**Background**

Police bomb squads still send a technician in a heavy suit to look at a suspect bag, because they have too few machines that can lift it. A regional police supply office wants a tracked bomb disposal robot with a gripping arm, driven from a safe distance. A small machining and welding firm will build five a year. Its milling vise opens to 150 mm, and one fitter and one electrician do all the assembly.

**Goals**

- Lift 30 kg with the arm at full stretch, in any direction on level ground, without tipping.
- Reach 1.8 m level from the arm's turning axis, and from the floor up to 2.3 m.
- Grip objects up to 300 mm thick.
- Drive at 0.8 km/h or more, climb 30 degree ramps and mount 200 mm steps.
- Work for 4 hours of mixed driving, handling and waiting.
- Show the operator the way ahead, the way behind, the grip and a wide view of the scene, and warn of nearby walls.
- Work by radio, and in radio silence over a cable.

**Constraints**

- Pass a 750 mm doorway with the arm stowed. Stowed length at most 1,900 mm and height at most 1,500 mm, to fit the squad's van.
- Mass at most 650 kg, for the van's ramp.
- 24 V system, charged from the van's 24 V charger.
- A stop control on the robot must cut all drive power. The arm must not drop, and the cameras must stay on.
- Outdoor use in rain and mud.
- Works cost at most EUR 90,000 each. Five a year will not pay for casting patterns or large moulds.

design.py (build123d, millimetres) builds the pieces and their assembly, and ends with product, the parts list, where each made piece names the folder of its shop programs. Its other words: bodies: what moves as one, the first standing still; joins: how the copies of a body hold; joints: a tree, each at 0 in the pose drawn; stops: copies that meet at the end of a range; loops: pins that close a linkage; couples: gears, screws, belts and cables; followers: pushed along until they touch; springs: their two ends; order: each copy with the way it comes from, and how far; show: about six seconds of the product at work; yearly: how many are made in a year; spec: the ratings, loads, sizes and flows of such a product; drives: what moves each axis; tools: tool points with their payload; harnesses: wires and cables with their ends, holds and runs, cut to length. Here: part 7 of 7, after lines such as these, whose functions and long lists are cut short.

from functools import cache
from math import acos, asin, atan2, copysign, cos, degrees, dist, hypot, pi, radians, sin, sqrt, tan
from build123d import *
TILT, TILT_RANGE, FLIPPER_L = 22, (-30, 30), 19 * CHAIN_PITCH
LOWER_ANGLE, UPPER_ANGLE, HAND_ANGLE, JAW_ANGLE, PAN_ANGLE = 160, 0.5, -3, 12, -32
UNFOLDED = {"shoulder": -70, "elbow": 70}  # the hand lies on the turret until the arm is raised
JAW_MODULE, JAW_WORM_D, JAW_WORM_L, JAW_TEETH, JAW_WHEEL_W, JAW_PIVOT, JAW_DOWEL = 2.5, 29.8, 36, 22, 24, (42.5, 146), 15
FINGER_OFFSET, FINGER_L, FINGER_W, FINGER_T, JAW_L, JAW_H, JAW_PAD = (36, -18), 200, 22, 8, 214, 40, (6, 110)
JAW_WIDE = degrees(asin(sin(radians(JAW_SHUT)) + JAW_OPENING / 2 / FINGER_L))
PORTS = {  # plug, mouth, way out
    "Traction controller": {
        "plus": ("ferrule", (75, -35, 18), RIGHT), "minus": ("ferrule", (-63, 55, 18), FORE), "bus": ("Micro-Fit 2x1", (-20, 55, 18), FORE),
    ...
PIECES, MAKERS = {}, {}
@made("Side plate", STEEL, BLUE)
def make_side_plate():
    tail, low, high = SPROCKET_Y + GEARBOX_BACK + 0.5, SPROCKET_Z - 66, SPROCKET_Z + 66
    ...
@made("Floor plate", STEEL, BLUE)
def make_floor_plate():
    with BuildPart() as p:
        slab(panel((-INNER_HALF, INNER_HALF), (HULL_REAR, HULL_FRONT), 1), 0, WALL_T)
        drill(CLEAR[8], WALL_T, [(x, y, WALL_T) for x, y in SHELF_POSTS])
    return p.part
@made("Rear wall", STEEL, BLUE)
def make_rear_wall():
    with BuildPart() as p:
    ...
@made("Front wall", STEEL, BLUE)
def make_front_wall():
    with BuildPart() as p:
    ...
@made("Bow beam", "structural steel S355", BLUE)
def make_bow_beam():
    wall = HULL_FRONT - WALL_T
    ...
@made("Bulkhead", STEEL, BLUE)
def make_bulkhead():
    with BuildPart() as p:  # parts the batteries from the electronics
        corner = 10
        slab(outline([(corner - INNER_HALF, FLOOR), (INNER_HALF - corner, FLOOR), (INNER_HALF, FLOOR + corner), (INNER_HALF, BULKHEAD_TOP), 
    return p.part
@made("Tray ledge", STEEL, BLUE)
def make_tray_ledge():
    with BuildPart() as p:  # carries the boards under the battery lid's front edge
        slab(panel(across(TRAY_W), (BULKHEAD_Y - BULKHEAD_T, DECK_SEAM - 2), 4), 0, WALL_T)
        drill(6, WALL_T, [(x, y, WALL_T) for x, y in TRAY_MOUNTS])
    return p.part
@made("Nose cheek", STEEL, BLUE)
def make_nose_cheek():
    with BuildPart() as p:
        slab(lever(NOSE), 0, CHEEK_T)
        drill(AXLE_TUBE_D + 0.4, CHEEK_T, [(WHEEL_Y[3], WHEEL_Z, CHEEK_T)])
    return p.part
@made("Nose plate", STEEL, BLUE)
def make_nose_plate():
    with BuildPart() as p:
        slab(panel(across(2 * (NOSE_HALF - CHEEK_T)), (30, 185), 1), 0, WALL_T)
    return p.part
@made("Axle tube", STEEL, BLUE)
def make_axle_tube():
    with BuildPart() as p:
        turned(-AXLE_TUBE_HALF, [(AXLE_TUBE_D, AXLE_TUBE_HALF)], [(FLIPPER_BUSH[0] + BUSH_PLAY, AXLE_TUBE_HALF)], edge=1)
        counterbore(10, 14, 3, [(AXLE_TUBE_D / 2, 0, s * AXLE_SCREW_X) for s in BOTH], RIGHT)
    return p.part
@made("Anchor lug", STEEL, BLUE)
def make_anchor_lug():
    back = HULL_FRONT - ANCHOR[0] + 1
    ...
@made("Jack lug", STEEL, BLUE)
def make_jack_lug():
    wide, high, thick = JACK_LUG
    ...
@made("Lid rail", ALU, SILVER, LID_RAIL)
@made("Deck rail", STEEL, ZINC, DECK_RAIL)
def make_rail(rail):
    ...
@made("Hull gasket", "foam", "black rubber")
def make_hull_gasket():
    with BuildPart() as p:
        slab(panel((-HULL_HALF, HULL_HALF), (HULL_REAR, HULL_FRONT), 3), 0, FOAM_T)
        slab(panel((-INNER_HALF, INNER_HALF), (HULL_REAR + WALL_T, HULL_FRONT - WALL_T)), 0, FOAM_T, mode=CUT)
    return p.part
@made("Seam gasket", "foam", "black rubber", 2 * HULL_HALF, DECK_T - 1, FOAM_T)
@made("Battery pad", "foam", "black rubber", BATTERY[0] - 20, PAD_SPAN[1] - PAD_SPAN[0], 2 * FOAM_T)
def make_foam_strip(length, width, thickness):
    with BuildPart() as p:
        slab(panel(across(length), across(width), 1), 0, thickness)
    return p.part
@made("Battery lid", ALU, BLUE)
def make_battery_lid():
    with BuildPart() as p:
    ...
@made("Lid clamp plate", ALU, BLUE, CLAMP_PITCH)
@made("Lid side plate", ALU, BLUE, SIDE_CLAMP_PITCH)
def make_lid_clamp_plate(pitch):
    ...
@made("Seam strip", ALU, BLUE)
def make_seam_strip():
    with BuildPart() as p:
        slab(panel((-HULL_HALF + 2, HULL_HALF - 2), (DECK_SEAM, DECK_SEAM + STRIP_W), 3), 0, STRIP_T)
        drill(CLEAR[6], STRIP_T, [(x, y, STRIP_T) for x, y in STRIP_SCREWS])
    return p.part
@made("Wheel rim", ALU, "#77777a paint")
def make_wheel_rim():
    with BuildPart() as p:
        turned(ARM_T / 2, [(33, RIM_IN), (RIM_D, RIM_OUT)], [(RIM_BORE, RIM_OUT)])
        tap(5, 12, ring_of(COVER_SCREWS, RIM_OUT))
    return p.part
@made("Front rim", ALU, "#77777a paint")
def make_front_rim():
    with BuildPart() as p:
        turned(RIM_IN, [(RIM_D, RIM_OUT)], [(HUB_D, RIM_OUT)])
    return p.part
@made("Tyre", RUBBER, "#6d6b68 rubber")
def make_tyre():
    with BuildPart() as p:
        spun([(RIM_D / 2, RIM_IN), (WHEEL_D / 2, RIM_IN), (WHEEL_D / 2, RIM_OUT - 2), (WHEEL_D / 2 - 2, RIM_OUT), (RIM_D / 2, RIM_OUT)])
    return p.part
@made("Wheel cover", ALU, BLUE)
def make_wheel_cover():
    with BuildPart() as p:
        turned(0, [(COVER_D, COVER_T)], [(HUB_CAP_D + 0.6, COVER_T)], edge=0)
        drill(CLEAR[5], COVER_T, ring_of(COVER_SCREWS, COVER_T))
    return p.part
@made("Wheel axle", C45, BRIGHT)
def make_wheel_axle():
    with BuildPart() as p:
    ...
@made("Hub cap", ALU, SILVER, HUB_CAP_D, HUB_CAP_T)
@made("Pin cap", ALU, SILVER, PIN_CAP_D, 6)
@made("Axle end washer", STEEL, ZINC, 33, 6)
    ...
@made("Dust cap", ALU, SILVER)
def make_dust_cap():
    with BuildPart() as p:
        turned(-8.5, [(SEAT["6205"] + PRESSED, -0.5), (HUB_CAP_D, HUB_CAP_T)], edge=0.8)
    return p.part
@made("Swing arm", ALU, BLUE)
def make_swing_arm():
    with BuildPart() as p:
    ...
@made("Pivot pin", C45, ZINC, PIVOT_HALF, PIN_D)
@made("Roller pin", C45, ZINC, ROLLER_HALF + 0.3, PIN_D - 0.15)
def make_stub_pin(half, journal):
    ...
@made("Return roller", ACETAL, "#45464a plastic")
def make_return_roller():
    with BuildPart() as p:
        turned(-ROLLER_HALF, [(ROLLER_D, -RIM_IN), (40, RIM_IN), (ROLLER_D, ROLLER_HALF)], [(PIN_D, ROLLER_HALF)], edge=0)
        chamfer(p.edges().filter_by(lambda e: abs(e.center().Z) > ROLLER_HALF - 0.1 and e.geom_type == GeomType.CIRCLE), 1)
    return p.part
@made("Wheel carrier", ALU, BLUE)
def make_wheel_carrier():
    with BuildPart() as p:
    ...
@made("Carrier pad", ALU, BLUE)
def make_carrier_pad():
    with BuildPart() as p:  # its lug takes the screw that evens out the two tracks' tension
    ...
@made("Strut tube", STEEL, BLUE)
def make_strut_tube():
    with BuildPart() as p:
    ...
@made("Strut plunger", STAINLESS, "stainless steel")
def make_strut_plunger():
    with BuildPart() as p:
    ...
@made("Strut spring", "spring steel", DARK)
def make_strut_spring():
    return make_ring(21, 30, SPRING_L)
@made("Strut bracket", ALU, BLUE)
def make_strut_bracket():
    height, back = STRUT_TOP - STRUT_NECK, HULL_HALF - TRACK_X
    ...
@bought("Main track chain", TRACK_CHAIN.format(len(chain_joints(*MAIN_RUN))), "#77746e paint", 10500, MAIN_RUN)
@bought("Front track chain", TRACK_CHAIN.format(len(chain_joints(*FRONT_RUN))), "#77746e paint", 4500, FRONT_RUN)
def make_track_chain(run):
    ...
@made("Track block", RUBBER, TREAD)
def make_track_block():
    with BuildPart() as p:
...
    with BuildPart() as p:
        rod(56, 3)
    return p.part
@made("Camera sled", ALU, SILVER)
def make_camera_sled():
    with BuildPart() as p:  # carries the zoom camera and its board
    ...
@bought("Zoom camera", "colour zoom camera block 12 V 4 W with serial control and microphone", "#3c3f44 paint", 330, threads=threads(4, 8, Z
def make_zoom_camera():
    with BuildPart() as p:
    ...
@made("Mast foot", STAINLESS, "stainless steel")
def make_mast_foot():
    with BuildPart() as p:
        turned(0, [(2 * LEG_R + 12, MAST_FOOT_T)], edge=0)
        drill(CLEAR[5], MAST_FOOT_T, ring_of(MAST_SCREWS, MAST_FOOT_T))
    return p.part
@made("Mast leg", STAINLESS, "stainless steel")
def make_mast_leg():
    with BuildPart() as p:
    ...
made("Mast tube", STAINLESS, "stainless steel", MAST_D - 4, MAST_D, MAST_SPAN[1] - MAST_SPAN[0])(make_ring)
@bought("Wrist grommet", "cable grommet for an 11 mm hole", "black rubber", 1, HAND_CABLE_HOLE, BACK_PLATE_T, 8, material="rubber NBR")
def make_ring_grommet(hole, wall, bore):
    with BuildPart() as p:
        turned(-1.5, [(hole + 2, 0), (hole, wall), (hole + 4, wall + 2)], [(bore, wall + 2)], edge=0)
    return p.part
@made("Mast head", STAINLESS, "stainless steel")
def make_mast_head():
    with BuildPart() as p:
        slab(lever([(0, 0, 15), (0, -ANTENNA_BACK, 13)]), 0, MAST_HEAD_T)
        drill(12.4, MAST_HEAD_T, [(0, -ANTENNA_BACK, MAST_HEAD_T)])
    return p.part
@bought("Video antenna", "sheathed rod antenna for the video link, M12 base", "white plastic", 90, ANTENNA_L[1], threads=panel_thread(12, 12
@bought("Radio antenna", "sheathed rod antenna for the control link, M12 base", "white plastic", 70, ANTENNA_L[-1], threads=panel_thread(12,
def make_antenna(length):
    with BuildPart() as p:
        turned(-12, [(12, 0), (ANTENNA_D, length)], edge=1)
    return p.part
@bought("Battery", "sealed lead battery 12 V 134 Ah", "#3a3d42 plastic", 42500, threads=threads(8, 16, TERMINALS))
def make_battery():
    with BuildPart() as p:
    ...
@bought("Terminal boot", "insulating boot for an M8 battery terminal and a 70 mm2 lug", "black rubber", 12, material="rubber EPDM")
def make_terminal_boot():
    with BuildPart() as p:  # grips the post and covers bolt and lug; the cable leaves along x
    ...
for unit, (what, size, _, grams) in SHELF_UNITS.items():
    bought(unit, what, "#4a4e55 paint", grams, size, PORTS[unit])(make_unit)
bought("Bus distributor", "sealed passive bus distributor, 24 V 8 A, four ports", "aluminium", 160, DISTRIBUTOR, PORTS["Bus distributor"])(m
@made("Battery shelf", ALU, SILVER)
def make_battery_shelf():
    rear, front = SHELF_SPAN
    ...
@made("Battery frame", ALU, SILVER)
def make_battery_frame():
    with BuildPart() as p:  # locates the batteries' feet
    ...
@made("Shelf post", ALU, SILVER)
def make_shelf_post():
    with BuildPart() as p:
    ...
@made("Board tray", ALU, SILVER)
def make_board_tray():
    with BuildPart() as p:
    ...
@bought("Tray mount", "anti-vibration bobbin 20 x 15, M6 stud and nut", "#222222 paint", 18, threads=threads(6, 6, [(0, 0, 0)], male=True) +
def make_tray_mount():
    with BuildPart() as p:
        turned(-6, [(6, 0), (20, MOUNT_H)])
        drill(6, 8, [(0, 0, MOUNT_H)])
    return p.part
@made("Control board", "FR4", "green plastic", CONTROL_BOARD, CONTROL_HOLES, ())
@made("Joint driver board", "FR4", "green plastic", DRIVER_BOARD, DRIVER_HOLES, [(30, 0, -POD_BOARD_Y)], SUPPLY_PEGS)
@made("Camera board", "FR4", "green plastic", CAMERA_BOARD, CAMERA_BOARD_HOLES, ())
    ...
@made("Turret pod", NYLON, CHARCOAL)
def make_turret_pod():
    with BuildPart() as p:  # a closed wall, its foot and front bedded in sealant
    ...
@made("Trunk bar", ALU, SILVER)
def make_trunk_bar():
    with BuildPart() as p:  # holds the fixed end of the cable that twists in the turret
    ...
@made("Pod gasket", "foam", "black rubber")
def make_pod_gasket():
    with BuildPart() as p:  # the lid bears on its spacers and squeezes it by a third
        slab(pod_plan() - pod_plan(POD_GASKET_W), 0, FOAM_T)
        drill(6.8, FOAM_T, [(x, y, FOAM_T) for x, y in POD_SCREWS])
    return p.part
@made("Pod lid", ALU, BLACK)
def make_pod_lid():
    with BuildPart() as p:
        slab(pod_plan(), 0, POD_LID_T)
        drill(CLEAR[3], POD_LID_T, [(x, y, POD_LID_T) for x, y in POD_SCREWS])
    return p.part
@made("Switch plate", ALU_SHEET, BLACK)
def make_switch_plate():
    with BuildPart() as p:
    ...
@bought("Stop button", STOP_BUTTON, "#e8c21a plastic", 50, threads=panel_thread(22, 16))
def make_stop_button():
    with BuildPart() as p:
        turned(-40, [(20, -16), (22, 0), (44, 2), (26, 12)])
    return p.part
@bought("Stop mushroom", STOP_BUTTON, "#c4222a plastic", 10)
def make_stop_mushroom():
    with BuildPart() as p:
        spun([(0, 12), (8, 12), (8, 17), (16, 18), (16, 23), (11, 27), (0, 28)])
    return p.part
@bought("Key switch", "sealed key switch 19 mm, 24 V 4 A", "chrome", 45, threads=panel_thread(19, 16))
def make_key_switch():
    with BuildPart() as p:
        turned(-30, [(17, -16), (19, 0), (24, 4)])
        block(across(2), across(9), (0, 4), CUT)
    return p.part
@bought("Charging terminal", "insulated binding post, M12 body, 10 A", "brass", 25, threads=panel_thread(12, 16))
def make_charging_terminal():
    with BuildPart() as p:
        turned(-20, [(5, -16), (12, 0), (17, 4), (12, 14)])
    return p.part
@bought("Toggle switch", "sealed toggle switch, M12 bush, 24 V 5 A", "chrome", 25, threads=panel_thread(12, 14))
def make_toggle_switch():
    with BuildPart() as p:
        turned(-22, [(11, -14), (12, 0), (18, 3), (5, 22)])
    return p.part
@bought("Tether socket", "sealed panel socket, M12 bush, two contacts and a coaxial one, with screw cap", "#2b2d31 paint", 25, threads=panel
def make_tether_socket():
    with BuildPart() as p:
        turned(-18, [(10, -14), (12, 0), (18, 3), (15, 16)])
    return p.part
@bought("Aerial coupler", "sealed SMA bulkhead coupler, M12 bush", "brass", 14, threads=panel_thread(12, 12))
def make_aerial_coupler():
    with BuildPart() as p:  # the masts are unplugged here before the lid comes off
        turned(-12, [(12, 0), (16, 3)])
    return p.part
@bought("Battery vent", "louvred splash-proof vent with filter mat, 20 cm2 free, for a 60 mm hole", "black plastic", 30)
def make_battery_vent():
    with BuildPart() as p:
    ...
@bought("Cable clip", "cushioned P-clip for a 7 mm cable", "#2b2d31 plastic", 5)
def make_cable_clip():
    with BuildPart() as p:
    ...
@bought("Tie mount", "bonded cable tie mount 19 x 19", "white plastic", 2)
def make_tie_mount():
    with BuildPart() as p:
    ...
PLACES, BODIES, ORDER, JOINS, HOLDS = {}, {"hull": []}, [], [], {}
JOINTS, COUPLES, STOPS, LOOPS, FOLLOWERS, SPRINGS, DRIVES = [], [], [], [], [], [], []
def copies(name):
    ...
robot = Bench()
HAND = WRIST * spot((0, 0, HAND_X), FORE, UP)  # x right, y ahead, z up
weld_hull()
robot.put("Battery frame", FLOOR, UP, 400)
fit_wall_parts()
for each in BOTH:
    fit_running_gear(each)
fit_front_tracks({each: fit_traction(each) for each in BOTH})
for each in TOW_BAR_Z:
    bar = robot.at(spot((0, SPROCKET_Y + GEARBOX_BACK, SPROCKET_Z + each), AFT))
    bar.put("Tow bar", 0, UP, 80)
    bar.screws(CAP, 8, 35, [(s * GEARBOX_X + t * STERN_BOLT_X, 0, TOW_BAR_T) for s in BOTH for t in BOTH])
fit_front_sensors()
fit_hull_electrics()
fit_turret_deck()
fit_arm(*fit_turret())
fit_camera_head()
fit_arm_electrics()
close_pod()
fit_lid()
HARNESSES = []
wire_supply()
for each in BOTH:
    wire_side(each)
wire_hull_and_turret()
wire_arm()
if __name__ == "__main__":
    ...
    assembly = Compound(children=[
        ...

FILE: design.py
        *copies("Bearing 6813 inner ring"),  # Bearing 6813 inner ring
        *copies("Bearing 6813 outer ring"),  # Bearing 6813 outer ring
        *copies("Key 8x32 for shaft 65"),  # Key 8x32 for shaft 65
        *copies("Roll gear"),  # Roll gear
        *copies("Circlip 65"),  # Circlip 65
        *copies("Wrist back plate"),  # Wrist back plate
        *copies("Wrist grommet"),  # Wrist grommet
        *copies("Roll motor"),  # Roll motor
        *copies("Roll motor shaft"),  # Roll motor shaft
        *copies("Countersunk screw M4x12"),  # Countersunk screw M4x12
        *copies("Roll pinion"),  # Roll pinion
        *copies("Set screw M5x5"),  # Set screw M5x5
        *copies("Slip ring stator"),  # Slip ring stator
        *copies("Slip ring rotor"),  # Slip ring rotor
        *copies("Slip ring driver"),  # Slip ring driver
        *copies("Board spacer M3x60"),  # Board spacer M3x60
        *copies("Hand driver board"),  # Hand driver board
        *copies("Wrist cover"),  # Wrist cover
        *copies("Cap screw M5x25"),  # Cap screw M5x25
        *copies("Wrist top plate"),  # Wrist top plate
        *copies("Button screw M4x10"),  # Button screw M4x10
        *copies("Wrist side plate"),  # Wrist side plate
        *copies("Wrist spacer"),  # Wrist spacer
        *copies("Upper wrist chain"),  # Upper wrist chain
        *copies("Wrist lid"),  # Wrist lid
        *copies("Cap screw M5x16"),  # Cap screw M5x16
        *copies("Cable plug"),  # Cable plug
        *copies("Chain hatch"),  # Chain hatch
        *copies("Cap screw M4x10"),  # Cap screw M4x10
        *copies("Lower buckle cover"),  # Lower buckle cover
        *copies("Button screw M4x6"),  # Button screw M4x6
        *copies("Upper buckle cover"),  # Upper buckle cover
        *copies("Lower arm lid"),  # Lower arm lid
        *copies("Angle sensor"),  # Angle sensor
        *copies("Joint cap"),  # Joint cap
        *copies("Cap screw M5x20"),  # Cap screw M5x20
        *copies("Upper arm lid"),  # Upper arm lid
        *copies("Long joint cap"),  # Long joint cap
        *copies("Rear camera strip"),  # Rear camera strip
        *copies("Head bracket"),  # Head bracket
        *copies("Head drive"),  # Head drive
        *copies("Head drive shaft"),  # Head drive shaft
        *copies("Post collar"),  # Post collar
        *copies("Camera post"),  # Camera post
        *copies("Set screw M6x16"),  # Set screw M6x16
        *copies("Camera housing"),  # Camera housing
        *copies("Camera sled"),  # Camera sled
        *copies("Zoom camera"),  # Zoom camera
        *copies("Camera board"),  # Camera board
        *copies("Camera front"),  # Camera front
        *copies("Camera window"),  # Camera window
        *copies("Camera back"),  # Camera back
        *copies("Gland M12 for cable 5"),  # Gland M12 for cable 5
        *copies("Camera cowl"),  # Camera cowl
        *copies("Button screw M3x10"),  # Button screw M3x10
        *copies("Camera cradle"),  # Camera cradle
        *copies("Set screw M6x10"),  # Set screw M6x10
        *copies("Cable clip"),  # Cable clip
        *copies("Bus distributor"),  # Bus distributor
        *copies("Pod gasket"),  # Pod gasket
        *copies("Pod lid"),  # Pod lid
        *copies("Cap screw M3x8"),  # Cap screw M3x8
        *copies("Battery lid"),  # Battery lid
        *copies("Lid rail"),  # Lid rail
        *copies("Lid clamp plate"),  # Lid clamp plate
        *copies("Button screw M6x25"),  # Button screw M6x25
        *copies("Lid side plate"),  # Lid side plate
        *copies("Seam strip"),  # Seam strip
        *copies("Mast foot"),  # Mast foot
        *copies("Mast leg"),  # Mast leg
        *copies("Mast tube"),  # Mast tube
        *copies("Mast head"),  # Mast head
        *copies("Video antenna"),  # Video antenna
        *copies("Cap screw M5x10"),  # Cap screw M5x10
        *copies("Radio antenna"),  # Radio antenna
    ])

product = {
    "name": "Tracked bomb disposal robot",
    "yearly": 5,
    "pieces": {name: PIECES[name] for name in PLACES},
    "bodies": BODIES, "joins": JOINS, "joints": JOINTS, "stops": STOPS, "loops": LOOPS, "couples": COUPLES,
    "followers": FOLLOWERS, "springs": SPRINGS, "drives": DRIVES, "order": ORDER, "harnesses": HARNESSES,
    "tools": [{"on": "Gripper palm-1", "at": robot.at(HAND).point((0, JAW_PIVOT[1] + FINGER_L + JAW_L - JAW_PAD[1] / 2, 0)), "payload_kg": 30}],
    "spec": {"grams": 550000, "size": [1710, 670, None], "volts": 24, "run_hours": 4},
    "show": [
        {"move": {"right sprocket": -360, "left sprocket": -360, "front tilt": -TILT, "pan": 50}, "seconds": 1.5},
        {"move": {**UNFOLDED, "turret": -30, "jaws": JAW_WIDE - JAW_ANGLE, "pan": -PAN_ANGLE}, "seconds": 1.5},
        {"move": {"shoulder": -130, "elbow": 100, "wrist": -30, "camera tilt": 15}, "seconds": 1.5},
        {"move": {"roll": 180, "jaws": 8 - JAW_ANGLE}, "seconds": 1},
        {"move": {"shoulder": -50, "elbow": 60, "wrist": 0, "turret": 45, "camera tilt": 0}, "seconds": 1.5}],
}
